**Kick-off: 12 V starter solenoid**

Our small-car starter needs its own solenoid, for new starters and as a spare. It pulls the shift lever, which throws the pinion into the ring gear, and then switches the starter motor on. We plan 200,000 a year at a works cost of €7 or less.

**Fit**
- It screws by its front face to the starter's bracket: two M6 screws at 38 mm centres, entering 7 mm at most. The bracket carries the ground return; its opening is 28 mm across.
- The lever's top is a flat fork, 24 mm wide and 8 mm thick, with a 6 mm slot. At rest its rear face stands 13.5 mm in front of the mounting face, and the lever stops there. It needs at least 9 mm of travel.
- Behind the mounting face there is room for 58 mm diameter and 115 mm length. Mass: 0.85 kg at most.
- Battery and motor cables have M8 lugs, 18 mm wide and 3 mm thick, tightened to 8 N m. The motor cable brings its own nut. The start signal comes on a 6.3 mm push-on connector.

**Duty**
- 200 A while cranking, for up to 20 s at a time, starting from 90 °C.
- It must work down to 8 V at room temperature, even when the pinion lands on a tooth after 3 mm of lever travel.
- It must let go when the key is released, although the motor terminal is still live at that moment.
- A jammed lever must not break it.
- 40,000 starts, from -30 to 90 °C. Road splash reaches the rear; the starter's housing shelters the front.

**Means**
We are an automotive electrical maker with moulding, machining, press work, winding, die casting, heat treatment and assembly lines. Regular suppliers cover forging, cold forming, sintering, plating, rubber, springs, electronics and standard parts.

# The design

**Stroke and pull**

1. **An 11 mm stroke.** The hook leaves 9 mm for the 8 mm fork, so 1 mm is play and the lever moves 10 mm. The plunger meets the contact rod after 7.5 mm, the contacts touch at 9.5 mm, and the plunger seats at 11 mm. In a clean start, meshing therefore comes before the full current.

2. **The low-voltage case.** With the pinion blocked after 3 mm of lever travel, the plunger has moved 4 mm and the gap is 7 mm. The return and drive springs resist with 18 + 26 = 44 N. This load at 8 V sizes the magnet.

**Everything on one axis**

3. **Contacts behind the coil.** Beside the coil, even a 15 mm wide contact bridge would make 52 + 15 = 67 mm, over the 58 mm limit. In line, the battery stud ends 104 mm behind the mounting face.

4. **Case 52 mm across.** Scaling the section up to 58 mm would give 0.76 × (58/52)² = 0.95 kg, over the mass limit. The 3.5 mm wall has 533 mm² of steel, against 468 mm² for the plunger's full section.

5. **Drive spring inside the plunger.** Flange, spring and retaining ring take 27 mm. Ahead of the plunger, they would put its front end 13.5 mm behind the mounting face at rest, clear of the 6 mm front wall that feeds it flux. So they go in a 28 mm deep pocket.

**Two windings that cancel**

6. **Pull-in and hold-in.** The pull-in winding has 124 turns of 1.0 mm wire: 12.5 m, 0.27 Ω, 44 A. From 90 °C it heats at about 12 K/s and would pass 180 °C in about 8 s, so it can't stay on for 20 s. It runs from signal to motor terminal, and the closing contacts short it out. A hold-in winding of 0.6 mm wire (1.33 Ω, 9 A) keeps the plunger seated.

7. **Equal net turns.** At release, current runs back from the live motor terminal through both windings in series. With 124 net turns each, their fields cancel and the springs open the contacts.

8. **Back turns for the 20 s.** At a fixed voltage, current density depends on wire length, so thinner wire runs no cooler. The hold-in winding has 150 turns forward and 26 back. Its 21.8 m heat at 4 K/s from 90 °C: at most 80 K in 20 s, inside the wire's class 180 but above the 155 °C of the class F tape. Without the back turns it would heat twice as fast.

9. **Pull.** At 8 V, 124 × 35 A = 4,340 ampere-turns. Over a 7 mm gap, μ₀(NI)²A/2g² with A = 308 mm² for the 19.8 mm poles gives about 75 N against 44 N. This ignores the steel's and the motor's resistance, so it needs a test.

10. **Brass sleeve.** It guides the plunger with 0.15 mm of play. Steel there would carry flux past the working gap.

**A blocked tooth and a worn contact**

11. **Hook with 8 mm of give.** The blocked case needs 7 mm. The drive spring rises from 26 to 78 N, and then a shoulder stops the hook. Glass-filled nylon slides in the fork and moulds in one piece.

12. **Sprung bridge.** A bridge fixed to the rod would lose contact as soon as it wore. Here the rod goes 1.5 mm past touching and loads the contact spring to 39 N. A trough in the cap leaves the insulating washer 1.8 mm to follow the wear. The open gap is 2 mm at each stud.

13. **Plain copper contacts.** The cost aim rules out silver. The bridge's weakest section, (15 - 7.7) × 2.5 = 18 mm², carries 11 A/mm². A PPS bush insulates it from the rod, which slides in the grounded core.

**Terminals that take a spanner**

14. **Phenolic cap.** A nut at 8 N m pulls about 8/(0.2 × 0.008) = 5 kN. Under each lug a thin nut on a washer takes this pull: through the cap's boss it would ease as the boss settles, and at 200 A a loose joint burns. On the motor stud they take 1.6 + 4 = 5.6 mm of length. Only the thin nuts clamp the bosses, where a thermoplastic would creep more when hot. Oblong stud heads sit in keyed pockets.

15. **Rolled rim.** M4 screws would need a wall of about 8 mm, or 61 mm across the case. Instead a 1 mm rim is rolled over the cap and staked into three notches. At 8 N m these share 8,000/24.4 = 330 N.

16. **Sealing.** O-rings seal the studs, solder closes the lead holes, and a flat seal lies between cap and core.

**Making 200,000 a year**

- Case, core, plunger: cold-formed C10C steel, annealed, machined at the fits, the holes and the plunger's nose, zinc plated. The plunger is ground.
- Sleeve: cut from drawn brass tube.
- Bobbin and hook (PA6-GF30), bush (PPS-GF40): injection moulded; slides form the winding space.
- Cap: moulded phenolic with mostly 1° draft.
- Studs: headed copper with rolled threads. Rod: headed brass.
- Bridge, hook bearing, retainer: stamped, with holes clear of edges.
- Link and signal blade: tinned brass from progressive dies, bend radius one thickness.
- Cap seal: die-cut nitrile sheet.
- Four springs: coiled, with closed ends.
- Bought: wave washer, O-rings, insulating washer, clip, rivet, tape, solder, M8 washers and nuts.

**Assembly**

1. Wind and tape the bobbin, add the core, and weld the ground lead to its rear face.
2. Press the sleeve into the case, drop in the wave washer, and press in the coil unit, set to the mounting holes. Lay in the cap seal.
3. Stack contact spring, bush, bridge and insulating washer on the rod, clip them, and put the rod into the core.
4. Rivet the blade to the cap; fit the sealed studs, link and retainer; stake the motor stud; fit a washer and thin nut on each stud.
5. Add the rod spring, thread the leads, press the cap home, roll and stake the rim, and solder.
6. Load hook, drive spring and bearing into the plunger and stake its mouth.
7. Insert return spring and plunger, run on the flange nut, and test.

**Check against the brief**

- Diameter 52 mm of 58, length behind the face 104 mm of 115, mass 0.76 kg of 0.85: met as drawn, but the wider case needed for 8 V reopens diameter and mass.
- Mounting: met. The collar is 27 mm across, and a screw 7 mm deep stops 0.6 mm short of the bobbin.
- Lever travel 10 mm, for 9 mm: met. The hook's 5.6 mm neck fits the 6 mm slot. Give of 8 mm for the blocked tooth: met.
- M8 lugs and 6.3 mm connector: met for fit. 8 N m: to be tested on studs, pockets and stakes.
- 8 V with a blocked tooth: not met by the sum, and to be tested. As the contacts touch, the pull-in winding drops out. The hold-in winding alone, with 124 × 6 A over a 1.5 mm gap, then gives about 50 N by the same formula, against about 130 N of springs, so momentum and dying current must finish the stroke. The hold-in winding needs thicker wire, for twice the ampere-turns: √(130/50) = 1.6 for the working gap, and a quarter more for the gap at the brass sleeve and for the steel. Five layers of it outgrow the 45 mm bore, so the case must get wider; its size and mass have to be worked out. A hot coil may need a little over 8 V.
- 20 s from 90 °C: met for the hold-in winding's wire by the heat sum above; its class F tape gets up to 15 K too hot, but not for long. At a minute for each crank and its cooling, 40,000 make 670 h, while a life of 20,000 h at 155 °C, halved for each 10 K more, leaves 7,000 h. That tape and 200 A through the contacts: to be tested.
- Release, 40,000 starts, temperature and splash: to be tested.
- Jammed lever, about 360 N: not met by the sum, and to be tested. The hook's neck sees 18 MPa, but the flat under its head is only 0.45 mm wide. Beside the slot the fork bears on about 3.5 mm² of it, so 360/3.5 = 100 MPa, too much for this nylon at 90 °C. The head must get wider, and with it the bearing's bore and the hook's shoulder; their sizes have to be worked out before release.
- €7: not costed; this has to be done with the breaker, the thicker winding and the wider case included. Cold forming, the rolled rim and plain copper serve it.

Not acceptable: if the contacts never close, as when the lever jams at rest, the pull-in winding bears about 5 s, and there is no cut-out. Against fire it needs a breaker that opens within those 5 s and stays open until the winding has cooled; its size, cost and loss of pull have to be worked out. This breaker, the thicker hold-in winding with its wider case, and the hook's wider head are not yet in the model below, and all three hold up its release. The motor stud's thin nut clamps the link through the boss and may ease as this settles; the link carries the pull-in winding's 44 A, so this joint is to be tested too.

Still open: off the starter, nothing stops the plunger from being pulled out, and a spare may lose it on the way. The buyer must be asked whether spares need a transport lock; the model has none.

design.py (build123d, millimetres) builds the pieces and their assembly, and ends with product, the parts list, where each made piece names the folder of its shop programs. Its other words: bodies: what moves as one, the first standing still; joins: how the copies of a body hold; joints: a tree, each at 0 in the pose drawn; holds_by: the pair that keeps a setting, or hand, or load; flexible: thin and springy; stops: copies that meet at the end of a range; followers: pushed along until they touch; springs: their two ends; cables: drawn only; order: each copy with the way it comes from, and how far; show: about six seconds of the product at work; stands: false if it is held, hung or bolted down; mounted: what a wall, door or bench holds; set: formed after fitting; comes_out: pulls right out; part_of: the larger machine; in_place: wound, tied or threaded where it sits; yearly: how many are made in a year; spec: the ratings, loads, sizes and flows of such a product.

FILE: design.py
"""Starter solenoid, 12 V.

Each piece has its axis along z, which points to the front (the hook).
Sizes named *_Z are stations along the axis, from the rear end of the case.
"""
from math import cos, radians, sin, tan

from build123d import *


# Case
CASE_D, CASE_L, CASE_EDGE = 52, 57, 1
COLLAR_D, COLLAR_H = 27, 1.5
CASE_BORE, FRONT_WALL = 45, 6
RIM_T, RIM_R, RIM_ANGLE = 1, 3.5, 72  # thin rim, rolled over the cap
DENT_R, DENT_DEPTH, DENT_Z = 1.5, 1.1, 3.3  # the rim is staked into three notches in the cap, against the terminals' torque
SEAT_D, CORE_SEAT, STEP_Z = CASE_D - 2 * RIM_T, 49.6, 10.5  # seats of cap and core
PRESS_FIT, ENTRY_W, ENTRY_L = 0.05, 0.3, 1  # core and sleeve are pressed in, each past a lead-in
CORNER = 0.4  # left by the dies and by the turning tools
FLOOR_Z = CASE_L - FRONT_WALL
MOUNT_D, MOUNT_PCD = 6, 38  # ISO M6 threads for the starter's screws, which may enter 7 deep
SLEEVE_D, SLEEVE_T, SLEEVE_L = 25.4, 0.4, 46.7
SLEEVE_SEAT, SLEEVE_Z = SLEEVE_D - PRESS_FIT, STEP_Z + 0.5
MOUTH_D, LEDGE_Z = 24.8, SLEEVE_Z + SLEEVE_L  # the sleeve stops at a ledge in the collar

LEVER_IN, STROKE = 7, 11  # on the starter the shift lever holds the plunger so far in, and there the stroke begins
CONTACT_GAP, OVERTRAVEL, HOOK_GIVE = 2, 1.5, 8  # the contacts close even if the pinion is blocked after 3
SEATED = LEVER_IN + STROKE
ROD_TRAVEL = CONTACT_GAP + OVERTRAVEL

# Core
CORE_D, CORE_T, CORE_L = CORE_SEAT + PRESS_FIT, 4.5, 18  # the press fit is the ground path to the case
POST_D, POST_L, POST_EDGE = 24.4, 3.5, 0.5  # centres the sleeve
POLE_D = 19.8  # both poles, inside the return spring
WELL_D, WELL_L, GUIDE_D = 10, 11, 5.1  # seat and guide of the rod
CORE_Z = STEP_Z - CORE_T
LEAD_R, LEAD_ANGLE, LEAD_HOLE = 17.5, 25, 5.8  # the leads pass through core and cap
LEAD_S = (LEAD_R * cos(radians(LEAD_ANGLE)), -LEAD_R * sin(radians(LEAD_ANGLE)))
LEAD_M = (-LEAD_S[0], -LEAD_S[1])
GROUND_R, GROUND_ANGLE, GROUND_HOLE, WELD_R = 18, 20, 2.5, 13.5  # the ground lead comes through to be welded on the open rear face

# Coil. At 12 V the pull-in winding (0.27 ohm) draws 44 A until the contacts close, and bears that for 5 s.
BOBBIN_D, BOBBIN_BORE, BARREL_D = 44.4, 25.6, 27.8
REAR_CHEEK, FRONT_CHEEK, CHEEK_TAPER, CHEEK_ROOT = 2.3, 1.2, 0.2, 0.3
INLET_W, INLET_FLOOR = 3.8, 1.1  # a groove takes the first lead in under the layers
WAVE_D, WAVE_BORE, WAVE_T, WAVE_H, WAVES = 31.6, 26.4, 0.4, 1.6, 3  # 3 high when free; takes up the bobbin's end play with 50 N
BOBBIN_L = FLOOR_Z - STEP_Z - WAVE_H
CHIMNEY_D, CHIMNEY_BORE, CHIMNEY_L = 5.5, 2.6, 12  # lead the wires up to their holes in the cap
NOTCH_W, NOTCH_R = 3, 17  # lets the ground lead reach the core
TURNS, COIL_L, TAPE_T = 124, 35, 0.2
BACK_TURNS = 26  # the hold-in winding has so many more turns each way: its longer wire runs cooler, and the fields still cancel
PULL_WIRE, PULL_OVER, PULL_LAYERS = 1, 1.07, 4  # bare, and over the enamel of IEC 60317 grade 1
HOLD_WIRE, HOLD_OVER, HOLD_LAYERS = 0.6, 0.65, 4
PULL_D = BARREL_D + 2 * PULL_LAYERS * PULL_OVER
LAYER_D = PULL_D + 2 * TAPE_T  # tape gives the thin wire a smooth bed
HOLD_D = LAYER_D + 2 * HOLD_LAYERS * HOLD_OVER
COIL_Z = STEP_Z + (REAR_CHEEK + BOBBIN_L - FRONT_CHEEK - COIL_L) / 2

# Plunger and hook
PLUNGER_D, NOSE_Z, NOSE_D, NOSE_L = 24.4, 77.5, 22.6, 3
PLUNGER_Z = CORE_Z + CORE_L + SEATED
PLUNGER_L = NOSE_Z - PLUNGER_Z
POLE_L, POCKET_D, POCKET_L = 3, 15, 28
BEARING_D, BEARING_SEAT, BEARING_BORE, BEARING_T = 18, 18.2, 8.8, 2
LIP_W, LIP_T, STAKE_W = 0.6, 1, 1.4  # staked over the bearing
BEARING_Z = NOSE_Z - LIP_T - BEARING_T
HOOK_Z = NOSE_Z - POCKET_L
HEAD_D, HEAD_L, NECK_D, NECK_L, HOOK_OUT, HOOK_EDGE = 8.5, 4, 5.6, 9.5, 13, 0.5
FLANGE_D, FLANGE_T, SHANK_D = 14.6, 3, 10
HOOK_FLAT = 0.6  # the flange is gated on a flat so deep, and the gate's stub can't rub in the plunger
HOOK_L = POCKET_L + HOOK_OUT
HOOK_CORE = [(5.5, 15), (4, 25), (2.2, 38)]  # diameter and depth of each step

# Moving contact
ROD_D, ROD_COLLAR_D, ROD_COLLAR_T, ROD_TAIL = 5, 9, 2, 3
CLIP_BORE, CLIP_D, CLIP_T, GROOVE_W = 4, 9, 0.7, 0.75  # DIN 6799 size 4
BUSH_D, BUSH_T, BUSH_BORE, SPIGOT_D = 12, 1.5, 5.2, 7.4
BRIDGE_L, BRIDGE_W, BRIDGE_T, BRIDGE_R, BRIDGE_HOLE = 34, 15, 2.5, 3, 7.7
INSULATOR_D, INSULATOR_BORE, INSULATOR_T = 10, 5.3, 1  # DIN 125 size 5
CONTACT_Z = -1  # faces of the stud heads
BRIDGE_Z = CONTACT_Z + CONTACT_GAP
BUSH_Z = BRIDGE_Z + BRIDGE_T
CLIP_Z = BRIDGE_Z - INSULATOR_T - CLIP_T
ROD_Z = CLIP_Z - ROD_TAIL
ROD_L = CORE_Z + CORE_L + ROD_TRAVEL - ROD_Z
ROD_SEAT = CORE_Z + WELL_L - ROD_Z

# Cap
CAP_D, DRAFT, CAP_EDGE = 45.8, 1, 1
CAP_FLANGE_D = SEAT_D - 0.4  # under the rolled rim
CAP_FLAT = 0.4  # the flange is gated on a flat so deep, and the gate's stub stays clear of the case
DECK_Z, SHOULDER_Z, BOSS_M_Z, BOSS_B_Z, BARRIER_Z = -8.3, -11.3, -18.7, -25.3, -31.3
BOSS_W, BOSS_R, BOSS_INSET, BARRIER_T = 23, 2, 0.2, 4.8
DECK_TOP, DECK_BOTTOM = 12.2, -16  # ends of the recess for the small terminals
GASKET_D, GASKET_BORE, GASKET_T, GASKET_SQUEEZE = 46.6, 16, 1, 0.2
RECESS_D, RECESS_Z = GASKET_D + 0.6, CORE_Z - GASKET_T + GASKET_SQUEEZE  # holds the seal; round it the cap lands hard on the core
CHAMBER_L, CHAMBER_W, CHAMBER_R, CHAMBER_Z = 40, BRIDGE_W + 1, 2.5, -2.6  # guides the bridge
TROUGH_Z = CONTACT_Z - INSULATOR_T - OVERTRAVEL - 0.3  # floor between the stud heads: the washer clears it until wear has used up the overtravel
NEST_D, NEST_Z, NEST_TAPER = 10.5, -15, 3.5  # holds the rod spring
RELIEF_D, RELIEF_R, RELIEF_Z = 9, 15.5, -4.5  # cores out the thick sides; one relief lies over the ground weld
WINDOW_D = 8  # the seal's opening for that weld
LEAD_BORE, FUNNEL_L = 1.3, 3

# Terminals
STUD_D, STUD_PITCH, STUD_Y, RUN_OUT = 8, 1.25, 13, 1.3  # ISO M8, tightened to 8 N m
TIP_M_Z, TIP_B_Z = -40.3, -47
TIP_D, POINT_M, POINT_B = 6.4, 1, 2.5  # the threads' tapered points
STUD_HEAD_W, STUD_HEAD_H, STUD_HEAD_R, STUD_HEAD, STUD_PLAY = 15, 13, 2, 4.5, 0.3  # oblong heads, keyed in the cap
STUD_SHANK = 9.2  # thicker than the thread: the seal passes over that untouched, and a ring punch finds a shoulder
RAMP_ANGLE, RAMP_R = 15, 3  # a cone with a rounded crest leads the seal onto the battery stud's shank, ISO 3601-2
RAMP_L = (STUD_SHANK - STUD_D) / 2 / tan(radians(RAMP_ANGLE))
UPSET, STAKE_T = 0.3, 0.5  # so much of the motor stud's shoulder is staked down, and fills the retainer's countersink so deep
STAKE_BELOW = 0.25  # the stake ends below the retainer's face: the washer bears on the retainer alone, and the thin nut clamps the link
SEAL_BORE, SEAL_CORD, GLAND_D, GLAND_L = 9, 1.5, 11.6, 2.4  # O-rings 9 x 1.5, squeezed 20% round the shanks
GLAND_ENTRY = 0.6  # lead-in
POCKET_Z = CONTACT_Z - STUD_HEAD
STRIP_T, BEND_R = 0.8, 0.8
RING_D, RING_R, RING_BORE, LINK_W, LINK_X = 15, 7.4, STUD_SHANK + 0.2, 6.3, 11.7
FOOT_X, FOOT_R, FOOT_FLARE, FOOT_HOLE = 19.7, 1, 2, 1.4
FLARE_X = LINK_X + STRIP_T + BEND_R + 0.5
RETAINER_BORE, RETAINER_T, SINK_T = STUD_SHANK + 0.1, 1.25, STAKE_T + STAKE_BELOW
RETAINER_Z = BOSS_M_Z - STRIP_T - RETAINER_T
STAKE_Z = RETAINER_Z + STAKE_BELOW
THREAD_M_Z, THREAD_B_Z = STAKE_Z - UPSET - RUN_OUT, BOSS_B_Z + 2 * STUD_PITCH
BLADE_W, BLADE_H, BLADE_X = 6.3, 12, 4.2  # DIN 46244 tab 6.3 x 0.8
BLADE_FOOT_W, BLADE_SHOULDER = 9, 3.8  # the wider foot bears the plug's pull, and its shoulders stop the plug
BLADE_TIP, DETENT_D, DETENT_AT = 1, 1.65, 4  # DIN 46244
BLADE_HEEL = LEAD_S[0] - BOSS_W / 2 - 0.1  # the boss keeps the blade from turning
RIVET_D, RIVET_T, RIVET_HEAD, RIVET_SET, RIVET_GRIP, RIVET_HOLE = 3, 0.5, 4.5, 4.2, 6.2, 3.1  # DIN 7340
SOCKET_Z = DECK_Z - STRIP_T + RIVET_GRIP
SOLDER_L, SOLDER_R = 6.8, 3.1  # fills the corner of the link
BEAD_D, BEAD_H = 6.6, 2  # solder over leads, rivet and blade together
WASHER_D, WASHER_BORE, WASHER_T = 16, 8.4, 1.6  # ISO 7089
NUT_AF, THIN_NUT_H = 13, 4  # ISO 4035
NUT_H, NUT_FLANGE_D, NUT_FLANGE_T, NUT_TURN = 8, 17.9, 1.2, 14  # DIN 6923
NUT_TEETH, NUT_TOOTH = 24, 0.3
THIN_NUT_Z = BOSS_B_Z - WASHER_T - THIN_NUT_H
THIN_NUT_M_Z = RETAINER_Z - WASHER_T - THIN_NUT_H  # a thin nut under each lug keeps the lug's clamp out of the cap

# Springs: wire, outside diameter, active coils, free length, rear seat, front seat
SPRINGS = {
    "Return spring": (1.6, 23.8, 4, 32, STEP_Z + POST_L, PLUNGER_Z + POLE_L),  # 12 to 29 N over the stroke
    "Drive spring": (1.6, 14.2, 5, 26, HOOK_Z + FLANGE_T, BEARING_Z),  # 26 to 78 N
    "Contact spring": (1.1, 8.6, 4, 13, BUSH_Z + BUSH_T, CORE_Z + WELL_L - ROD_COLLAR_T),  # 26 to 39 N
    "Rod spring": (0.9, 8.2, 6, 19, NEST_Z, CLIP_Z),  # 13 to 23 N
}

UP = (Align.CENTER, Align.CENTER, Align.MIN)
SLOPE = tan(radians(DRAFT))


def ring(outside, bore, length):
    with BuildPart() as part:
        with BuildSketch():
            Circle(outside / 2)
            Circle(bore / 2, mode=Mode.SUBTRACT)
        extrude(amount=length)
    return part.part


def corners(sketch, *points):
    """The sketch's vertices at these points of its plane."""
    return [sketch.vertices().sort_by_distance(point)[0] for point in points]


def radial(r):
    """A place on the ground lead's radius."""
    return r * cos(radians(GROUND_ANGLE)), r * sin(radians(GROUND_ANGLE))


def dents(radius):
    """Three round-ended beads along the rim: over each stud, and by the signal blade."""
    with BuildPart() as bead:
        with BuildSketch(Plane.XZ):
            with BuildLine():
                Polyline((0, DENT_Z + radius), (0, 0), (radius + DENT_Z * SLOPE, 0), (radius, DENT_Z))
                RadiusArc((radius, DENT_Z), (0, DENT_Z + radius), -radius)
            make_face()
        revolve(axis=Axis.Z)
    with BuildPart() as beads, PolarLocations(CASE_D / 2 + DENT_R - DENT_DEPTH, 3, -90, 270):
        add(bead.part)
    return beads.part


def make_case(straight_rim=None):
    """With straight_rim (its length), the case as it is before the rim is rolled and staked."""
    r, end = CASE_D / 2, CASE_L + COLLAR_H
    with BuildPart() as case:
        with BuildSketch(Plane.XZ) as section:
            Polygon((r, RIM_R), (r, CASE_L), (COLLAR_D / 2, CASE_L), (COLLAR_D / 2, end), (MOUTH_D / 2, end),
                    (MOUTH_D / 2, LEDGE_Z), (SLEEVE_SEAT / 2, LEDGE_Z), (SLEEVE_SEAT / 2, FLOOR_Z + ENTRY_L),
                    (SLEEVE_SEAT / 2 + ENTRY_W, FLOOR_Z), (CASE_BORE / 2, FLOOR_Z), (CASE_BORE / 2, STEP_Z), (CORE_SEAT / 2, STEP_Z),
                    (CORE_SEAT / 2, CORE_Z + ENTRY_L), (SEAT_D / 2, CORE_Z), (SEAT_D / 2, RIM_R), align=None)
            fillet(corners(section, (r, CASE_L)), CASE_EDGE)
            fillet(corners(section, (CASE_BORE / 2, FLOOR_Z), (CORE_SEAT / 2, STEP_Z), (COLLAR_D / 2, CASE_L), (COLLAR_D / 2, end)), CORNER)
            if straight_rim:
                with Locations((r, RIM_R)):
                    Rectangle(RIM_T, straight_rim, align=Align.MAX)
            else:
                with BuildLine():
                    outer = CenterArc((r - RIM_R, RIM_R), RIM_R, 0, -RIM_ANGLE)
                    inner = CenterArc((r - RIM_R, RIM_R), RIM_R - RIM_T, 0, -RIM_ANGLE)
                    Line(outer @ 0, inner @ 0)
                    Line(outer @ 1, inner @ 1)
                make_face()
        revolve(axis=Axis.Z)
        if not straight_rim:
            with BuildPart():
                with Locations((0, 0, RIM_T / 2)):
                    middle = Cylinder(r - RIM_T / 2, STEP_Z, align=UP)
                fillet(middle.edges().sort_by(Axis.Z)[0], RIM_R - RIM_T / 2)
                add(dents(DENT_R + RIM_T), mode=Mode.INTERSECT)
            add(dents(DENT_R), mode=Mode.SUBTRACT)
        with Locations((0, 0, CASE_L)), PolarLocations(MOUNT_PCD / 2, 2):
            Hole(MOUNT_D / 2, FRONT_WALL + 1)
    return case.part


def make_sleeve():
    return ring(SLEEVE_D, SLEEVE_D - 2 * SLEEVE_T, SLEEVE_L)


def make_core():
    shoulder = CORE_T + POST_L
    with BuildPart() as core:
        with BuildSketch(Plane.XZ) as section:
            Polygon((WELL_D / 2, 0), (CORE_D / 2, 0), (CORE_D / 2, CORE_T), (POST_D / 2, CORE_T), (POST_D / 2, shoulder),
                    (POLE_D / 2, shoulder), (POLE_D / 2, CORE_L), (GUIDE_D / 2, CORE_L), (GUIDE_D / 2, WELL_L),
                    (WELL_D / 2, WELL_L), align=None)
            fillet(corners(section, (WELL_D / 2, 0), (WELL_D / 2, WELL_L), (POLE_D / 2, shoulder)), CORNER)
            chamfer(corners(section, (CORE_D / 2, CORE_T), (POST_D / 2, shoulder)), POST_EDGE)
        revolve(axis=Axis.Z)
        with Locations(LEAD_M, LEAD_S):
            Hole(LEAD_HOLE / 2)
        with Locations(radial(GROUND_R)):
            Hole(GROUND_HOLE / 2)
    return core.part


def ground_notch():
    with BuildPart() as notch, PolarLocations(NOTCH_R, 1, GROUND_ANGLE):
        Box(BOBBIN_D / 2 - NOTCH_R + 1, NOTCH_W, REAR_CHEEK, align=(Align.MIN, Align.CENTER, Align.MIN))
    return notch.part


def make_bobbin():
    middle, front = BOBBIN_L / 2, BOBBIN_L - FRONT_CHEEK
    mouth = BOBBIN_BORE / 2 + middle * SLOPE / 2
    with BuildPart() as bobbin:
        with BuildSketch(Plane.XZ) as section:
            Polygon((BOBBIN_BORE / 2, middle), (mouth, 0), (BOBBIN_D / 2, 0), (BOBBIN_D / 2, REAR_CHEEK - CHEEK_TAPER),
                    (BARREL_D / 2, REAR_CHEEK), (BARREL_D / 2, front), (BOBBIN_D / 2, front + CHEEK_TAPER), (BOBBIN_D / 2, BOBBIN_L),
                    (mouth, BOBBIN_L), align=None)
            fillet(corners(section, (BARREL_D / 2, REAR_CHEEK), (BARREL_D / 2, front)), CHEEK_ROOT)
            chamfer(corners(section, (mouth, BOBBIN_L)), CORNER)
        revolve(axis=Axis.Z)
        with Locations((*LEAD_M, -CHIMNEY_L), (*LEAD_S, -CHIMNEY_L)):
            Cone(CHIMNEY_D / 2 - CHIMNEY_L * SLOPE, CHIMNEY_D / 2, CHIMNEY_L, align=UP)
            Cone(CHIMNEY_BORE / 2 + CHIMNEY_L * SLOPE, CHIMNEY_BORE / 2, CHIMNEY_L + REAR_CHEEK, align=UP, mode=Mode.SUBTRACT)
        add(ground_notch(), mode=Mode.SUBTRACT)
        for reach in (0, BOBBIN_D / 2):
            draft = reach * SLOPE * 0.6
            with BuildSketch(Plane.XZ.offset(reach)), Locations(((BARREL_D + INLET_W) / 2 + 0.05, INLET_FLOOR + REAR_CHEEK / 2)):
                Rectangle(INLET_W + 2 * draft, REAR_CHEEK + 2 * draft)
        loft(mode=Mode.SUBTRACT)
    return bobbin.part


def make_wave_washer():
    turns, wave = [radians(a) for a in range(0, 360, 10)], (WAVE_H - WAVE_T) / 2
    rims = [Edge.make_spline([(d / 2 * cos(a), d / 2 * sin(a), wave + wave * cos(WAVES * a)) for a in turns], periodic=True)
            for d in (WAVE_BORE, WAVE_D)]
    with BuildPart() as washer:
        extrude(Face.make_surface_from_curves(*rims), amount=WAVE_T, dir=(0, 0, 1))
    return washer.part


def make_pull_in_winding():
    return ring(PULL_D, BARREL_D, COIL_L)


def make_layer_tape():
    return ring(LAYER_D, PULL_D, COIL_L)


def make_hold_in_winding():
    return ring(HOLD_D, LAYER_D, COIL_L)


def make_coil_wrap():
    return ring(HOLD_D + 2 * TAPE_T, HOLD_D, COIL_L)


def make_plunger(staked=True):
    seat, mouth = PLUNGER_L - LIP_T - BEARING_T, BEARING_SEAT / 2
    with BuildPart() as plunger:
        with BuildSketch(Plane.XZ) as section:
            Polygon((0, 0), (POLE_D / 2, 0), (POLE_D / 2, POLE_L), (PLUNGER_D / 2, POLE_L), (PLUNGER_D / 2, PLUNGER_L - NOSE_L),
                    (NOSE_D / 2, PLUNGER_L), (mouth, PLUNGER_L), (mouth, seat), (POCKET_D / 2, seat),
                    (POCKET_D / 2, PLUNGER_L - POCKET_L), (0, PLUNGER_L - POCKET_L), align=None)
            fillet(corners(section, (POLE_D / 2, 0), (POLE_D / 2, POLE_L), (PLUNGER_D / 2, POLE_L),
                           (POCKET_D / 2, PLUNGER_L - POCKET_L)), CORNER)
            if staked:  # a ring punch sinks a groove and pushes its metal over the bearing
                Polygon((mouth, PLUNGER_L - LIP_T), (mouth, PLUNGER_L), (mouth - LIP_W, PLUNGER_L - LIP_T / 2),
                        (mouth - LIP_W, PLUNGER_L - LIP_T), align=None)
                Polygon((mouth, PLUNGER_L), (mouth + LIP_W, PLUNGER_L - LIP_W), (mouth + STAKE_W, PLUNGER_L),
                        align=None, mode=Mode.SUBTRACT)
        revolve(axis=Axis.Z)
    return plunger.part


def make_hook():
    stop, head = BEARING_Z - HOOK_GIVE - HOOK_Z, HOOK_L - HEAD_L
    neck, lean = head - NECK_L, 0.05  # the shoulders lean, for draft across the parting
    with BuildPart() as hook:
        with BuildSketch(Plane.XZ) as section:
            Polygon((0, 0), (FLANGE_D / 2, 0), (FLANGE_D / 2, FLANGE_T - lean), (SHANK_D / 2, FLANGE_T), (SHANK_D / 2, stop),
                    (HEAD_D / 2, stop), (HEAD_D / 2, neck - lean), (NECK_D / 2, neck), (NECK_D / 2, head),
                    (HEAD_D / 2, head + lean), (HEAD_D / 2, HOOK_L - 2 * lean), (0, HOOK_L), align=None)
            fillet(corners(section, (FLANGE_D / 2, 0), (NECK_D / 2, neck), (NECK_D / 2, head), (HEAD_D / 2, head),
                           (HEAD_D / 2, HOOK_L)), HOOK_EDGE)
        revolve(axis=Axis.Z)
        for d, depth in HOOK_CORE:
            Cone(d / 2 + depth * SLOPE / 2, d / 2, depth, align=UP, mode=Mode.SUBTRACT)
        with BuildSketch():  # the gate's flat, drafted both ways from the parting
            r, flat = FLANGE_D / 2, FLANGE_D / 2 - HOOK_FLAT
            Polygon((0, flat), (r, flat - r * SLOPE), (r, FLANGE_D), (-r, FLANGE_D), (-r, flat - r * SLOPE), align=None)
        extrude(amount=FLANGE_T, mode=Mode.SUBTRACT)
    return hook.part


def make_hook_bearing():
    return ring(BEARING_D, BEARING_BORE, BEARING_T)

def make_contact_rod():
    with BuildPart() as rod:
        Cylinder(ROD_D / 2, ROD_L, align=UP)
        chamfer(rod.edges().filter_by(GeomType.CIRCLE), CORNER)
        with Locations((0, 0, ROD_SEAT - ROD_COLLAR_T)):
            Cylinder(ROD_COLLAR_D / 2, ROD_COLLAR_T, align=UP)
        fillet(rod.edges().filter_by(GeomType.CIRCLE).group_by(SortBy.RADIUS)[-1], CORNER)
        with Locations((0, 0, ROD_TAIL)):
            add(ring(ROD_COLLAR_D, CLIP_BORE, GROOVE_W), mode=Mode.SUBTRACT)
    return rod.part


def make_insulating_bush():
    spigot = BRIDGE_T - 0.3
    with BuildPart() as bush:
        Cylinder(BUSH_D / 2, BUSH_T, align=UP)
        with Locations((0, 0, -spigot)):
            Cylinder(SPIGOT_D / 2, spigot, align=UP)
            Cone(BUSH_BORE / 2 + 0.05, BUSH_BORE / 2, spigot + BUSH_T, align=UP, mode=Mode.SUBTRACT)
    return bush.part


def make_contact_bridge():
    with BuildPart() as bridge:
        with BuildSketch():
            RectangleRounded(BRIDGE_W, BRIDGE_L, BRIDGE_R)
            Circle(BRIDGE_HOLE / 2, mode=Mode.SUBTRACT)
        extrude(amount=BRIDGE_T)
    return bridge.part


def make_insulating_washer():
    return ring(INSULATOR_D, INSULATOR_BORE, INSULATOR_T)

def make_clip():
    with BuildPart() as clip:
        add(ring(CLIP_D, CLIP_BORE, CLIP_T))
        with BuildSketch():
            Polygon((0, -0.35 * CLIP_BORE), (CLIP_D / 2, -CLIP_BORE / 2), (CLIP_D / 2, CLIP_BORE / 2), (0, 0.35 * CLIP_BORE), align=None)
        extrude(amount=CLIP_T, mode=Mode.SUBTRACT)
    return clip.part


def make_spring(name):
    wire, outside, _, _, rear, front = SPRINGS[name]
    return ring(outside, outside - 2 * wire, front - rear)


def cap_outside():
    r, flange = CAP_D / 2, CAP_FLANGE_D / 2
    at_deck = r - (RIM_T - DECK_Z) * SLOPE
    with BuildPart() as bosses:
        with BuildSketch(Plane.XY.offset(DECK_Z)) as plan:
            Circle(at_deck - BOSS_INSET)
            Rectangle(BOSS_W, CAP_D, mode=Mode.INTERSECT)
            fillet(plan.vertices(), BOSS_R)
        extrude(amount=DECK_Z - BARRIER_Z, dir=(0, 0, -1), taper=DRAFT)
        with BuildSketch(Plane.YZ):
            for side, top in ((1, BOSS_M_Z), (-1, BOSS_B_Z)):
                root = BARRIER_T / 2 + (top - BARRIER_Z) * SLOPE
                Polygon((side * BARRIER_T / 2, BARRIER_Z), (side * root, top), (side * r, top), (side * r, BARRIER_Z), align=None)
        extrude(amount=BOSS_W, both=True, mode=Mode.SUBTRACT)
        ridges = bosses.edges().filter_by(lambda e: e.bounding_box().max.Z < BOSS_M_Z + 0.1)
        roots = ridges.filter_by(Axis.X).filter_by(lambda e: e.center().Z > BARRIER_Z + 1)
        fillet(ridges - roots, CAP_EDGE)
    with BuildPart() as cap:
        with BuildSketch(Plane.XZ) as section:
            Polygon((0, RIM_T), (flange, RIM_T), (flange, CORE_Z), (0, CORE_Z), align=None)
            fillet(corners(section, (flange, RIM_T)), flange + RIM_R - CASE_D / 2)
            Polygon((0, SHOULDER_Z), (r - (RIM_T - SHOULDER_Z) * SLOPE, SHOULDER_Z), (r, RIM_T + 0.2), (0, RIM_T + 0.2), align=None)
        revolve(axis=Axis.Z)
        with BuildSketch(Plane.YZ):
            Polygon((DECK_BOTTOM - 0.2, SHOULDER_Z), (DECK_TOP + 0.2, SHOULDER_Z), (DECK_TOP, DECK_Z), (DECK_BOTTOM, DECK_Z), align=None)
        extrude(amount=r, both=True, mode=Mode.SUBTRACT)
        add(bosses.part)
        add(dents(DENT_R + RIM_T), mode=Mode.SUBTRACT)
        with BuildSketch(Plane.XZ):  # the gate's flat
            flat = flange - CAP_FLAT
            Polygon((-flat, CORE_Z), (-CASE_D / 2, CORE_Z), (-CASE_D / 2, 0), (CORE_Z * SLOPE - flat, 0), align=None)
        extrude(amount=r, both=True, mode=Mode.SUBTRACT)
    return cap.part


def make_cap():
    with BuildPart() as cap:
        add(cap_outside())
        # the seal's recess, contact chamber, trough, spring nest and stud pockets
        with Locations((0, 0, RECESS_Z)):
            Cylinder(RECESS_D / 2, GASKET_T, align=UP, mode=Mode.SUBTRACT)
        with BuildSketch(Plane.XY.offset(RECESS_Z)):
            RectangleRounded(CHAMBER_W, CHAMBER_L, CHAMBER_R)
        extrude(amount=RECESS_Z - CHAMBER_Z, dir=(0, 0, -1), taper=DRAFT, mode=Mode.SUBTRACT)
        with BuildSketch(Plane.XY.offset(CHAMBER_Z)):
            Rectangle(STUD_HEAD_W + STUD_PLAY, 2 * STUD_Y)
        extrude(amount=CHAMBER_Z - TROUGH_Z, dir=(0, 0, -1), taper=DRAFT, mode=Mode.SUBTRACT)
        with BuildSketch(Plane.XY.offset(TROUGH_Z)):
            Circle(NEST_D / 2)
        extrude(amount=TROUGH_Z - NEST_Z, dir=(0, 0, -1), taper=NEST_TAPER, mode=Mode.SUBTRACT)
        for y, top in ((STUD_Y, BOSS_M_Z), (-STUD_Y, BOSS_B_Z)):
            with BuildSketch(Plane.XY.offset(CHAMBER_Z)), Locations((0, y)):
                RectangleRounded(STUD_HEAD_W + STUD_PLAY, STUD_HEAD_H + STUD_PLAY, STUD_HEAD_R)
            extrude(amount=CHAMBER_Z - POCKET_Z, dir=(0, 0, -1), taper=DRAFT, mode=Mode.SUBTRACT)
            with Locations((0, y, POCKET_Z - GLAND_L)):
                Cone(GLAND_D / 2, GLAND_D / 2 + GLAND_L * SLOPE, GLAND_L, align=UP, mode=Mode.SUBTRACT)
            with Locations((0, y, POCKET_Z - GLAND_ENTRY)):
                Cone(GLAND_D / 2, (GLAND_D + GLAND_ENTRY) / 2, GLAND_ENTRY, align=UP, mode=Mode.SUBTRACT)
            with Locations((0, y, top)):
                bore = (STUD_SHANK + STUD_PLAY) / 2
                Cone(bore, bore + (POCKET_Z - top) * SLOPE * 0.6, POCKET_Z - top, align=UP, mode=Mode.SUBTRACT)
        # sockets for the bobbin's chimneys, lead holes and reliefs
        for lead, bore in ((LEAD_M, LEAD_BORE), (LEAD_S, RIVET_HOLE)):
            with Locations((*lead, SOCKET_Z)):
                Cone(CHIMNEY_D / 2, LEAD_HOLE / 2, RECESS_Z - SOCKET_Z, align=UP, mode=Mode.SUBTRACT)
            with Locations((*lead, DECK_Z)):
                Cone(bore / 2, bore / 2 + 0.1, SOCKET_Z - DECK_Z, align=UP, mode=Mode.SUBTRACT)
        with Locations((*LEAD_M, SOCKET_Z - FUNNEL_L)):
            Cone(LEAD_BORE / 2, CHIMNEY_D / 2, FUNNEL_L, align=UP, mode=Mode.SUBTRACT)
        with BuildSketch(Plane.XY.offset(RECESS_Z)), PolarLocations(RELIEF_R, 2, GROUND_ANGLE):
            Circle(RELIEF_D / 2)
        extrude(amount=RECESS_Z - RELIEF_Z, dir=(0, 0, -1), taper=DRAFT, mode=Mode.SUBTRACT)
    return cap.part


def make_cap_seal():
    with BuildPart() as seal:
        add(ring(GASKET_D, GASKET_BORE, GASKET_T))
        with Locations(LEAD_M, LEAD_S):
            Hole(CHIMNEY_D / 2)
        with Locations(radial(RELIEF_R)):
            Hole(WINDOW_D / 2)
    return seal.part


def stud(tip_z, shoulder_z, point_l, ramp_l=0):
    tip, shoulder = tip_z - CONTACT_Z, shoulder_z - CONTACT_Z
    crest = (STUD_SHANK / 2, shoulder + ramp_l)
    with BuildPart() as part:
        with BuildSketch():
            RectangleRounded(STUD_HEAD_W, STUD_HEAD_H, STUD_HEAD_R)
        extrude(amount=-STUD_HEAD)
        with BuildSketch(Plane.XZ) as section:
            Polygon((0, tip), (TIP_D / 2, tip), (STUD_D / 2, tip + point_l), (STUD_D / 2, shoulder), crest,
                    (STUD_SHANK / 2, -STUD_HEAD), (0, -STUD_HEAD), align=None)
            if ramp_l:
                fillet(corners(section, crest), RAMP_R)
        revolve(axis=Axis.Z)
    return part.part


def make_battery_stud():
    return stud(TIP_B_Z, THREAD_B_Z + RUN_OUT, POINT_B, RAMP_L)


def make_motor_stud(staked=True):
    with BuildPart() as part:
        add(stud(TIP_M_Z, STAKE_Z if staked else STAKE_Z - UPSET, POINT_M))
        if staked:  # the 5 mm3 that are upset fill the bottom of the countersink
            with Locations((0, 0, STAKE_Z - CONTACT_Z)):
                Cone(RETAINER_BORE / 2 + STAKE_T, RETAINER_BORE / 2, STAKE_T, align=UP)
    return part.part


def make_stud_seal():
    with BuildPart() as seal:
        Torus((SEAL_BORE + SEAL_CORD) / 2, SEAL_CORD / 2)
    return seal.part


def make_stud_retainer():
    with BuildPart() as retainer:
        add(ring(RING_D, RETAINER_BORE, RETAINER_T))
        Cone(RETAINER_BORE / 2 + SINK_T, RETAINER_BORE / 2, SINK_T, align=UP, mode=Mode.SUBTRACT)
    return retainer.part


def make_motor_link():
    drop, edge, knee = DECK_Z - BOSS_M_Z, -RING_D / 2, LINK_X + STRIP_T
    with BuildPart() as link:
        with BuildSketch(Plane.XZ.offset(-edge)) as side:
            Polygon((0, -STRIP_T), (0, 0), (-LINK_X, 0), (-LINK_X, drop), (-FLARE_X, drop), (-FLARE_X, drop - STRIP_T),
                    (-knee, drop - STRIP_T), (-knee, -STRIP_T), align=None)
            fillet(corners(side, (-LINK_X, 0), (-knee, drop - STRIP_T)), BEND_R)
            fillet(corners(side, (-knee, -STRIP_T), (-LINK_X, drop)), BEND_R + STRIP_T)
        extrude(amount=LINK_W, dir=(0, 1, 0))
        with BuildSketch() as eye:
            Polygon((edge - 2, edge), (-edge, edge), (-edge, -edge), (edge, -edge), (edge, edge + LINK_W), (edge - 2, edge + LINK_W), align=None)
            fillet(corners(eye, (edge, edge + LINK_W)), BEND_R)
            fillet(corners(eye, (-edge, edge), (-edge, -edge), (edge, -edge)), RING_R)
        extrude(amount=-STRIP_T)
        Hole(RING_BORE / 2)
        with BuildSketch(Plane.XY.offset(drop)) as foot:
            Polygon((-FLARE_X, edge), (-FLARE_X, edge + LINK_W), (-FOOT_X, edge + LINK_W), (-FOOT_X, edge - FOOT_FLARE),
                    (-FLARE_X - FOOT_FLARE / 2, edge - FOOT_FLARE), align=None)
            fillet(foot.vertices().group_by(Axis.X)[0], FOOT_R)
            with Locations((LEAD_M[0], LEAD_M[1] - STUD_Y)):
                Circle(FOOT_HOLE / 2, mode=Mode.SUBTRACT)
        extrude(amount=-STRIP_T)
    return link.part


def make_signal_blade():
    back = BLADE_X + STRIP_T
    with BuildPart() as blade:
        with BuildSketch(Plane.XZ) as side:
            Polygon((-BLADE_HEEL, 0), (-BLADE_HEEL, -STRIP_T), (BLADE_X, -STRIP_T), (BLADE_X, -BLADE_H), (back, -BLADE_H), (back, 0), align=None)
            fillet(corners(side, (BLADE_X, -STRIP_T)), BEND_R)
            fillet(corners(side, (back, 0)), BEND_R + STRIP_T)
        extrude(amount=BLADE_FOOT_W / 2, both=True)
        with BuildSketch(Plane.XY.offset(-BLADE_SHOULDER)), Locations((0, BLADE_W), (0, -BLADE_W)):
            Rectangle(2 * back, BLADE_W)
        extrude(amount=-BLADE_H, mode=Mode.SUBTRACT)
        chamfer(blade.edges().filter_by(Axis.X).group_by(Axis.Z)[0], BLADE_TIP)
        Hole(RIVET_HOLE / 2)
        with Locations(Plane.YZ), Locations((0, DETENT_AT - BLADE_H)):
            Hole(DETENT_D / 2)
    return blade.part


def make_rivet():
    with BuildPart() as rivet:
        Cylinder(RIVET_D / 2, RIVET_GRIP, align=UP)
        for d, z in ((RIVET_SET, -RIVET_T), (RIVET_HEAD, RIVET_GRIP)):
            with Locations((0, 0, z)):
                Cylinder(d / 2, RIVET_T, align=UP)
        Hole(RIVET_D / 2 - RIVET_T)
        fillet(rivet.edges().group_by(Axis.Z)[-1].sort_by(SortBy.RADIUS)[0], RIVET_T)  # the flange's bell mouth leads the wires in
    return rivet.part


def make_link_solder():
    with BuildPart() as solder:
        with BuildSketch():
            Ellipse(SOLDER_L, SOLDER_R)
            Rectangle(SOLDER_L, SOLDER_R, align=Align.MAX, mode=Mode.INTERSECT)
        revolve(axis=Axis.X, revolution_arc=180)
        with BuildSketch(Plane.XZ) as corner:
            Rectangle(2 * SOLDER_L, 2 * SOLDER_R, align=Align.MAX)
            fillet(corners(corner, (0, 0)), BEND_R)
        extrude(amount=2 * SOLDER_R, both=True, mode=Mode.INTERSECT)
    return solder.part


def make_blade_solder():
    with BuildPart() as solder:
        with BuildSketch(Plane.XZ):
            with BuildLine():
                Polyline((0, -BEAD_H), (0, 0), (BEAD_D / 2, 0))
                TangentArc((0, -BEAD_H), (BEAD_D / 2, 0), tangent=(1, 0))
            make_face()
            Rectangle(RIVET_SET / 2, RIVET_T, align=(Align.MIN, Align.MAX), mode=Mode.SUBTRACT)
        revolve(axis=Axis.Z)
    return solder.part


def make_washer():
    return ring(WASHER_D, WASHER_BORE, WASHER_T)


def nut(height):
    with BuildPart() as part:
        with BuildSketch():
            RegularPolygon(NUT_AF / 2, 6, major_radius=False)
        extrude(amount=height)
        with BuildSketch(Plane.XZ):
            Polygon((STUD_D / 2, 0), (NUT_AF / 2 - 0.2, 0), (NUT_AF / 2 + 1.2, 0.8), (NUT_AF / 2 + 1.2, height - 0.8),
                    (NUT_AF / 2 - 0.2, height), (STUD_D / 2, height), align=None)
        revolve(axis=Axis.Z, mode=Mode.INTERSECT)
    return part.part


def make_thin_nut():
    return nut(THIN_NUT_H)


def make_flange_nut():
    with BuildPart() as gap:
        with BuildSketch(Plane.YZ.offset(NUT_AF / 2)):
            Polygon((0, 0), (5 * NUT_TOOTH, 0), (0, NUT_TOOTH), align=None)
        extrude(amount=NUT_FLANGE_D / 2)
    with BuildPart() as part:
        add(nut(NUT_H))
        with BuildSketch(Plane.XZ) as flange:
            Polygon((STUD_D / 2, 0), (NUT_FLANGE_D / 2, 0), (NUT_FLANGE_D / 2, NUT_FLANGE_T), (STUD_D / 2, NUT_FLANGE_T + 2.2), align=None)
            fillet(corners(flange, (NUT_FLANGE_D / 2, NUT_FLANGE_T)), CORNER)
        revolve(axis=Axis.Z)
        with PolarLocations(0, NUT_TEETH):
            add(gap.part, mode=Mode.SUBTRACT)
    return part.part


def point(z, x=0, y=0):
    """A point of the pieces' frame in the product's, where the axis lies along +x."""
    return [z, x, CASE_D / 2 + y]


def at(z, x=0, y=0):
    return Plane(point(z, x, y), x_dir=(0, 1, 0), z_dir=(1, 0, 0)).location


if __name__ == "__main__":
    stud_seal, washer, thin_nut = make_stud_seal(), make_washer(), make_thin_nut()
    spring = {name: at(size[4]) * make_spring(name) for name, size in SPRINGS.items()}
    assembly = Compound(children=[
        at(0) * make_case(),  # Case-1
        at(SLEEVE_Z) * make_sleeve(),  # Guide sleeve-1
        at(CORE_Z) * make_core(),  # Core-1
        at(STEP_Z) * make_bobbin(),  # Bobbin-1
        at(COIL_Z) * make_pull_in_winding(),  # Pull-in winding-1
        at(COIL_Z) * make_layer_tape(),  # Layer tape-1
        at(COIL_Z) * make_hold_in_winding(),  # Hold-in winding-1
        at(COIL_Z) * make_coil_wrap(),  # Coil wrap-1
        at(FLOOR_Z - WAVE_H) * make_wave_washer(),  # Wave washer-1
        at(PLUNGER_Z) * make_plunger(),  # Plunger-1
        at(HOOK_Z) * make_hook(),  # Hook-1
        at(BEARING_Z) * make_hook_bearing(),  # Hook bearing-1
        spring["Drive spring"],  # Drive spring-1
        spring["Return spring"],  # Return spring-1
        at(ROD_Z) * make_contact_rod(),  # Contact rod-1
        spring["Contact spring"],  # Contact spring-1
        at(BUSH_Z) * make_insulating_bush(),  # Insulating bush-1
        at(BRIDGE_Z) * make_contact_bridge(),  # Contact bridge-1
        at(CLIP_Z + CLIP_T) * make_insulating_washer(),  # Insulating washer-1
        at(CLIP_Z) * make_clip(),  # Retaining clip-1
        spring["Rod spring"],  # Rod spring-1
        at(CORE_Z - GASKET_T) * make_cap_seal(),  # Cap seal-1
        at(0) * make_cap(),  # Cap-1
        *[at(POCKET_Z - (GLAND_L + GLAND_ENTRY) / 2, 0, y) * stud_seal for y in (STUD_Y, -STUD_Y)],  # Stud seal
        at(CONTACT_Z, 0, STUD_Y) * make_motor_stud(),  # Motor stud-1
        at(CONTACT_Z, 0, -STUD_Y) * make_battery_stud(),  # Battery stud-1
        at(BOSS_M_Z, 0, STUD_Y) * make_motor_link(),  # Motor link-1
        at(RETAINER_Z, 0, STUD_Y) * make_stud_retainer(),  # Stud retainer-1
        at(DECK_Z, *LEAD_S) * make_signal_blade(),  # Signal blade-1
        at(DECK_Z - STRIP_T, *LEAD_S) * make_rivet(),  # Hollow rivet-1
        at(DECK_Z - STRIP_T, -LINK_X - STRIP_T, STUD_Y - RING_D / 2 + SOLDER_R) * make_link_solder(),  # Link solder-1
        at(DECK_Z - STRIP_T, *LEAD_S) * make_blade_solder(),  # Blade solder-1
        *[at(z, 0, y) * washer for z, y in ((BOSS_B_Z - WASHER_T, -STUD_Y), (RETAINER_Z - WASHER_T, STUD_Y))],  # Washer
        *[at(z, 0, y) * thin_nut for z, y in ((THIN_NUT_Z, -STUD_Y), (THIN_NUT_M_Z, STUD_Y))],  # Thin nut
        at(THIN_NUT_Z, 0, -STUD_Y) * Rot(180, 0, 0) * Rot(0, 0, -NUT_TURN) * make_flange_nut(),  # Flange nut-1
    ])

FRONT, REAR, DOWN = [1, 0, 0], [-1, 0, 0], [0, 0, -1]
FIRST_R, INLET_Z = (BARREL_D + PULL_WIRE) / 2, STEP_Z + INLET_FLOOR + PULL_WIRE / 2
STEEL, NYLON, BRASS = "cold-heading steel C10C", "PA6-GF30", "brass C260"
SOLDER = {"bought": "solder Sn99Cu1", "material": "tin", "finish": "tin"}
TAPE = {"bought": "polyester insulating tape, 35 wide, class F", "material": "PET", "finish": "yellow plastic", "grams": 1}


def made(folder, material, finish, **more):
    return {"folder": folder, "material": material, "finish": finish, **more}


def thread(male, start, end):
    return [{"male": male, "d": STUD_D, "pitch": STUD_PITCH, "from": [0, 0, start], "to": [0, 0, end]}]


def put(copy, way, travel):
    return {"put": [copy], "from": way, "travel": travel}


def wire(d, *way):
    return {"d": d, "finish": "copper", "through": [["frame", *step] for step in way]}


def toward(place, z, r):
    """A lead running rearward at the radius r, in line with a chimney."""
    return point(z, *(c * r / LEAD_R for c in place)), REAR

def out(place, r):
    """Through chimney and cap into the terminal's solder."""
    return toward(place, STEP_Z - 1, r), toward(place, DECK_Z - STRIP_T - 1, r)


def spring_between(name, rear, front):
    return {"copy": name + "-1", "from": [rear, point(SPRINGS[name][4])], "to": [front, point(SPRINGS[name][5])]}


product = {
    "name": "Starter solenoid, 12 V",
    "yearly": 200000,
    "part_of": "starter motor",
    "stands": False,
    "mounted": ["Case-1"],

    "pieces": {
        "Case": made("case", STEEL, "zinc steel", set=True),
        "Guide sleeve": made("guide_sleeve", BRASS, "brass"),
        "Core": made("core", STEEL, "zinc steel"),
        "Bobbin": made("bobbin", NYLON, "#e6e0c0 plastic"),
        "Pull-in winding": made("pull_in_winding", "copper", "copper"),
        "Hold-in winding": made("hold_in_winding", "copper", "copper"),
        "Plunger": made("plunger", STEEL, "zinc steel", set=True),
        "Hook": made("hook", NYLON, "#d8d9b4 plastic"),
        "Hook bearing": made("hook_bearing", "steel DC01", "zinc steel"),
        "Contact rod": made("contact_rod", BRASS, "brass"),
        "Insulating bush": made("insulating_bush", "PPS-GF40", "#5a4630 plastic"),
        "Contact bridge": made("contact_bridge", "copper", "copper"),
        "Cap seal": made("cap_seal", "rubber NBR", "black rubber"),
        "Cap": made("cap", "bakelite", "black plastic"),
        "Motor stud": made("motor_stud", "copper", "copper", set=True, threads=thread(True, TIP_M_Z - CONTACT_Z, THREAD_M_Z - CONTACT_Z)),
        "Battery stud": made("battery_stud", "copper", "copper", threads=thread(True, TIP_B_Z - CONTACT_Z, THREAD_B_Z - CONTACT_Z)),
        "Motor link": made("motor_link", BRASS, "tin"),
        "Stud retainer": made("stud_retainer", "steel DC01", "zinc steel"),
        "Signal blade": made("signal_blade", BRASS, "tin"),
        **{name: made(name.lower().replace(" ", "_"), "spring steel", "blackened steel") for name in SPRINGS},
        "Layer tape": TAPE,
        "Coil wrap": TAPE,
        "Wave washer": {"bought": "wave spring washer for bearing 6201, 31.6 x 26.4 x 0.4, 50 N", "material": "spring steel",
                        "finish": "bright steel", "grams": 0.7, "flexible": True},
        "Insulating washer": {"bought": "insulating washer 5.3 x 10 x 1, DIN 125, phenolic laminate", "material": "phenolic laminate",
                              "finish": "#7a4a22 plastic", "grams": 0.1},
        "Retaining clip": {"bought": "DIN6799 4"},
        "Stud seal": {"bought": "ORING 9x1.5", "material": "rubber NBR"},
        "Hollow rivet": {"bought": "tubular rivet 3 x 0.5 x 8, DIN 7340, brass", "material": "brass", "finish": "brass", "grams": 0.3, "set": True},
        "Link solder": {**SOLDER, "grams": 0.4},
        "Blade solder": {**SOLDER, "grams": 0.3},
        "Washer": {"bought": "ISO7089 M8", "finish": "zinc steel"},
        "Thin nut": {"bought": "ISO4035 M8", "finish": "zinc steel"},
        "Flange nut": {"bought": "serrated flange nut M8, class 8, zinc plated, DIN 6923", "material": "steel, class 8",
                       "finish": "zinc steel", "grams": 7.9, "threads": thread(False, 0, NUT_H)},
    },
    "bodies": {  # each spring is listed with one of the two bodies that it lies between
        "frame": ["Case-1"],
        "plunger": ["Plunger-1", "Hook bearing-1", "Drive spring-1"],
        "hook": ["Hook-1"],
        "rod": ["Contact rod-1", "Retaining clip-1", "Contact spring-1", "Rod spring-1"],
        "bridge": ["Contact bridge-1", "Insulating bush-1", "Insulating washer-1"],
    },
    "joins": [
        ["Case-1", "Cap-1", "crimp"],
        ["Core-1", "Case-1", "press"],
        ["Guide sleeve-1", "Case-1", "press"],
        ["Pull-in winding-1", "Bobbin-1", "linked"],
        ["Layer tape-1", "Pull-in winding-1", "linked"],
        ["Hold-in winding-1", "Layer tape-1", "linked"],
        ["Coil wrap-1", "Hold-in winding-1", "linked"],
        ["Plunger-1", "Hook bearing-1", "stake"],
        ["Motor stud-1", "Stud retainer-1", "stake"],
        ["Hollow rivet-1", "Signal blade-1", "stake"],
        ["Link solder-1", "Motor link-1", "solder"],
        ["Blade solder-1", "Hollow rivet-1", "solder"],
        ["Blade solder-1", "Signal blade-1", "solder"],
    ],
    "joints": [
        # The magnet drives the plunger. Its only outer stop is the starter's shift lever, at LEVER_IN; off the starter it pulls right out
        {"name": "pull", "type": "slide", "on": "frame", "moves": "plunger", "at": point(FLOOR_Z), "axis": REAR,
         "range": [0, SEATED], "comes_out": True},
        {"name": "give", "type": "slide", "on": "plunger", "moves": "hook", "at": point(BEARING_Z), "axis": FRONT,
         "range": [0, HOOK_GIVE], "holds_by": "load"},
        {"name": "close", "type": "slide", "on": "frame", "moves": "rod", "at": point(CORE_Z + WELL_L), "axis": REAR, "range": [0, ROD_TRAVEL]},
        {"name": "overtravel", "type": "slide", "on": "rod", "moves": "bridge", "at": point(BUSH_Z), "axis": FRONT, "range": [0, OVERTRAVEL]},
    ],
    "stops": [
        {"joint": "pull", "at": SEATED, "between": ["Plunger-1", "Core-1"]},
        {"joint": "give", "at": 0, "between": ["Hook-1", "Plunger-1"]},
        {"joint": "give", "at": HOOK_GIVE, "between": ["Hook-1", "Hook bearing-1"]},
        {"joint": "close", "at": 0, "between": ["Contact rod-1", "Core-1"]},
        {"joint": "overtravel", "at": 0, "between": ["Insulating washer-1", "Retaining clip-1"]},
    ],
    "followers": [
        {"joint": "close", "between": ["Contact rod-1", "Plunger-1"], "toward": -1},
        {"joint": "overtravel", "between": ["Contact bridge-1", "Battery stud-1"], "toward": -1},
    ],
    "springs": [
        spring_between("Return spring", "frame", "plunger"),
        spring_between("Drive spring", "hook", "plunger"),
        spring_between("Contact spring", "bridge", "rod"),
        spring_between("Rod spring", "frame", "rod"),
    ],
    "cables": [
        wire(PULL_WIRE, (point(COIL_Z + PULL_WIRE / 2, FIRST_R), DOWN), (point(INLET_Z, FIRST_R + 0.5, LEAD_S[1] + 3), DOWN),
             *out(LEAD_S, LEAD_R - PULL_WIRE / 2)),  # first turn of the pull-in winding to S
        wire(PULL_WIRE, toward(LEAD_M, COIL_Z, (PULL_D - PULL_WIRE) / 2), *out(LEAD_M, LEAD_R)),  # its last turn to M
        wire(HOLD_WIRE, toward(LEAD_S, COIL_Z, (LAYER_D + HOLD_WIRE) / 2), *out(LEAD_S, LEAD_R + HOLD_WIRE)),  # hold-in winding to S
        wire(HOLD_WIRE, (point(COIL_Z, *radial((HOLD_D - HOLD_WIRE) / 2)), REAR), (point(STEP_Z, *radial(GROUND_R)), REAR),
             (point(CORE_Z, *radial(GROUND_R)), REAR), (point(CORE_Z - HOLD_WIRE / 2, *radial(WELD_R)), [0, *radial(-1)])),
    ],
    "order": [
        {"put": ["Case-1"]},
        put("Guide sleeve-1", REAR, 60),  # pressed in on a mandrel
        put("Wave washer-1", REAR, 55),
        {"group": "coil", "steps": [
            {"put": ["Bobbin-1"]},
            {"put": ["Pull-in winding-1"], "in_place": "wound"},
            {"put": ["Layer tape-1"], "in_place": "wound"},
            {"put": ["Hold-in winding-1"], "in_place": "wound"},
            {"put": ["Coil wrap-1"], "in_place": "wound"},
            put("Core-1", REAR, 30)]},  # the ground lead is welded now
        put("@coil", REAR, 60),  # the press's nest takes the M6 holes and its ram the chimneys, which sets the terminals' angle
        put("Cap seal-1", REAR, 20),
        {"group": "contact", "steps": [
            {"put": ["Contact rod-1"]},
            put("Contact spring-1", REAR, 25),
            put("Insulating bush-1", REAR, 15),
            put("Contact bridge-1", REAR, 15),
            put("Insulating washer-1", REAR, 15),
            put("Retaining clip-1", [0, -1, 0], 10)]},
        put("@contact", REAR, 35),
        put("Rod spring-1", REAR, 15),
        {"group": "motor stud", "steps": [{"put": ["Motor stud-1"]}, put("Stud seal-1", REAR, 40)]},  # over a tapered fitting sleeve: this shoulder is square for staking
        {"group": "battery stud", "steps": [{"put": ["Battery stud-1"]}, put("Stud seal-2", REAR, 45)]},
        {"group": "cap", "steps": [
            {"put": ["Cap-1"]},
            put("Signal blade-1", REAR, 30),
            put("Hollow rivet-1", FRONT, 20),
            put("@motor stud", FRONT, 50),
            put("@battery stud", FRONT, 60),
            put("Motor link-1", REAR, 35),
            put("Stud retainer-1", REAR, 25),
            put("Washer-1", REAR, 30),
            put("Thin nut-1", REAR, 30),
            put("Washer-2", REAR, 30),
            put("Thin nut-2", REAR, 30)]},
        put("@cap", REAR, 30),  # the leads, left long, are threaded first; the cap is pressed home, and the rim rolled and staked
        {"put": ["Link solder-1", "Blade solder-1"], "from": REAR, "travel": 30},  # melted on with an iron, it closes the lead holes
        put("Return spring-1", FRONT, 50),
        {"group": "plunger", "steps": [
            {"put": ["Plunger-1"]},
            put("Hook-1", FRONT, 35),
            put("Drive spring-1", FRONT, 45),
            put("Hook bearing-1", FRONT, 25)]},
        put("@plunger", FRONT, 30),
        put("Flange nut-1", REAR, 25),  # in use it clamps the battery cable's lug on the thin nut
    ],
    "show": [
        {"move": {"pull": LEVER_IN}, "seconds": 0.6},
        {"move": {"pull": LEVER_IN}, "seconds": 0.4},
        {"move": {"pull": SEATED}, "seconds": 0.6},
        {"move": {"pull": SEATED}, "seconds": 0.6},
        {"move": {"pull": LEVER_IN}, "seconds": 0.7},
        {"move": {"pull": SEATED - HOOK_GIVE}, "seconds": 0.5},
        {"move": {"pull": SEATED, "give": HOOK_GIVE}, "seconds": 0.7},
        {"move": {"give": 0}, "seconds": 0.5},
        {"move": {"pull": SEATED}, "seconds": 0.6},
        {"move": {"pull": LEVER_IN}, "seconds": 0.8},
    ],
    "spec": {
        "volts": 12,
        "size": [137, CASE_D, CASE_D],
        "grams": 757,
        "work": [{"drive": "pull", "by": "motor", "out": "close", "travel": ROD_TRAVEL}],
        "mates": [["Case-1", "M6"], ["Battery stud-1", "M8"], ["Motor stud-1", "M8"]],
        "loads": [{"on": "Hook-1", "newtons": 360, "way": FRONT, "at": point(NOSE_Z + HOOK_OUT - HEAD_L)},  # the magnet's pull on a jammed lever
                  {"on": "Signal blade-1", "newtons": 60, "way": REAR,  # pulling the plug off
                   "at": point(DECK_Z + DETENT_AT - BLADE_H, LEAD_S[0] + BLADE_X, LEAD_S[1])}],
    },
}
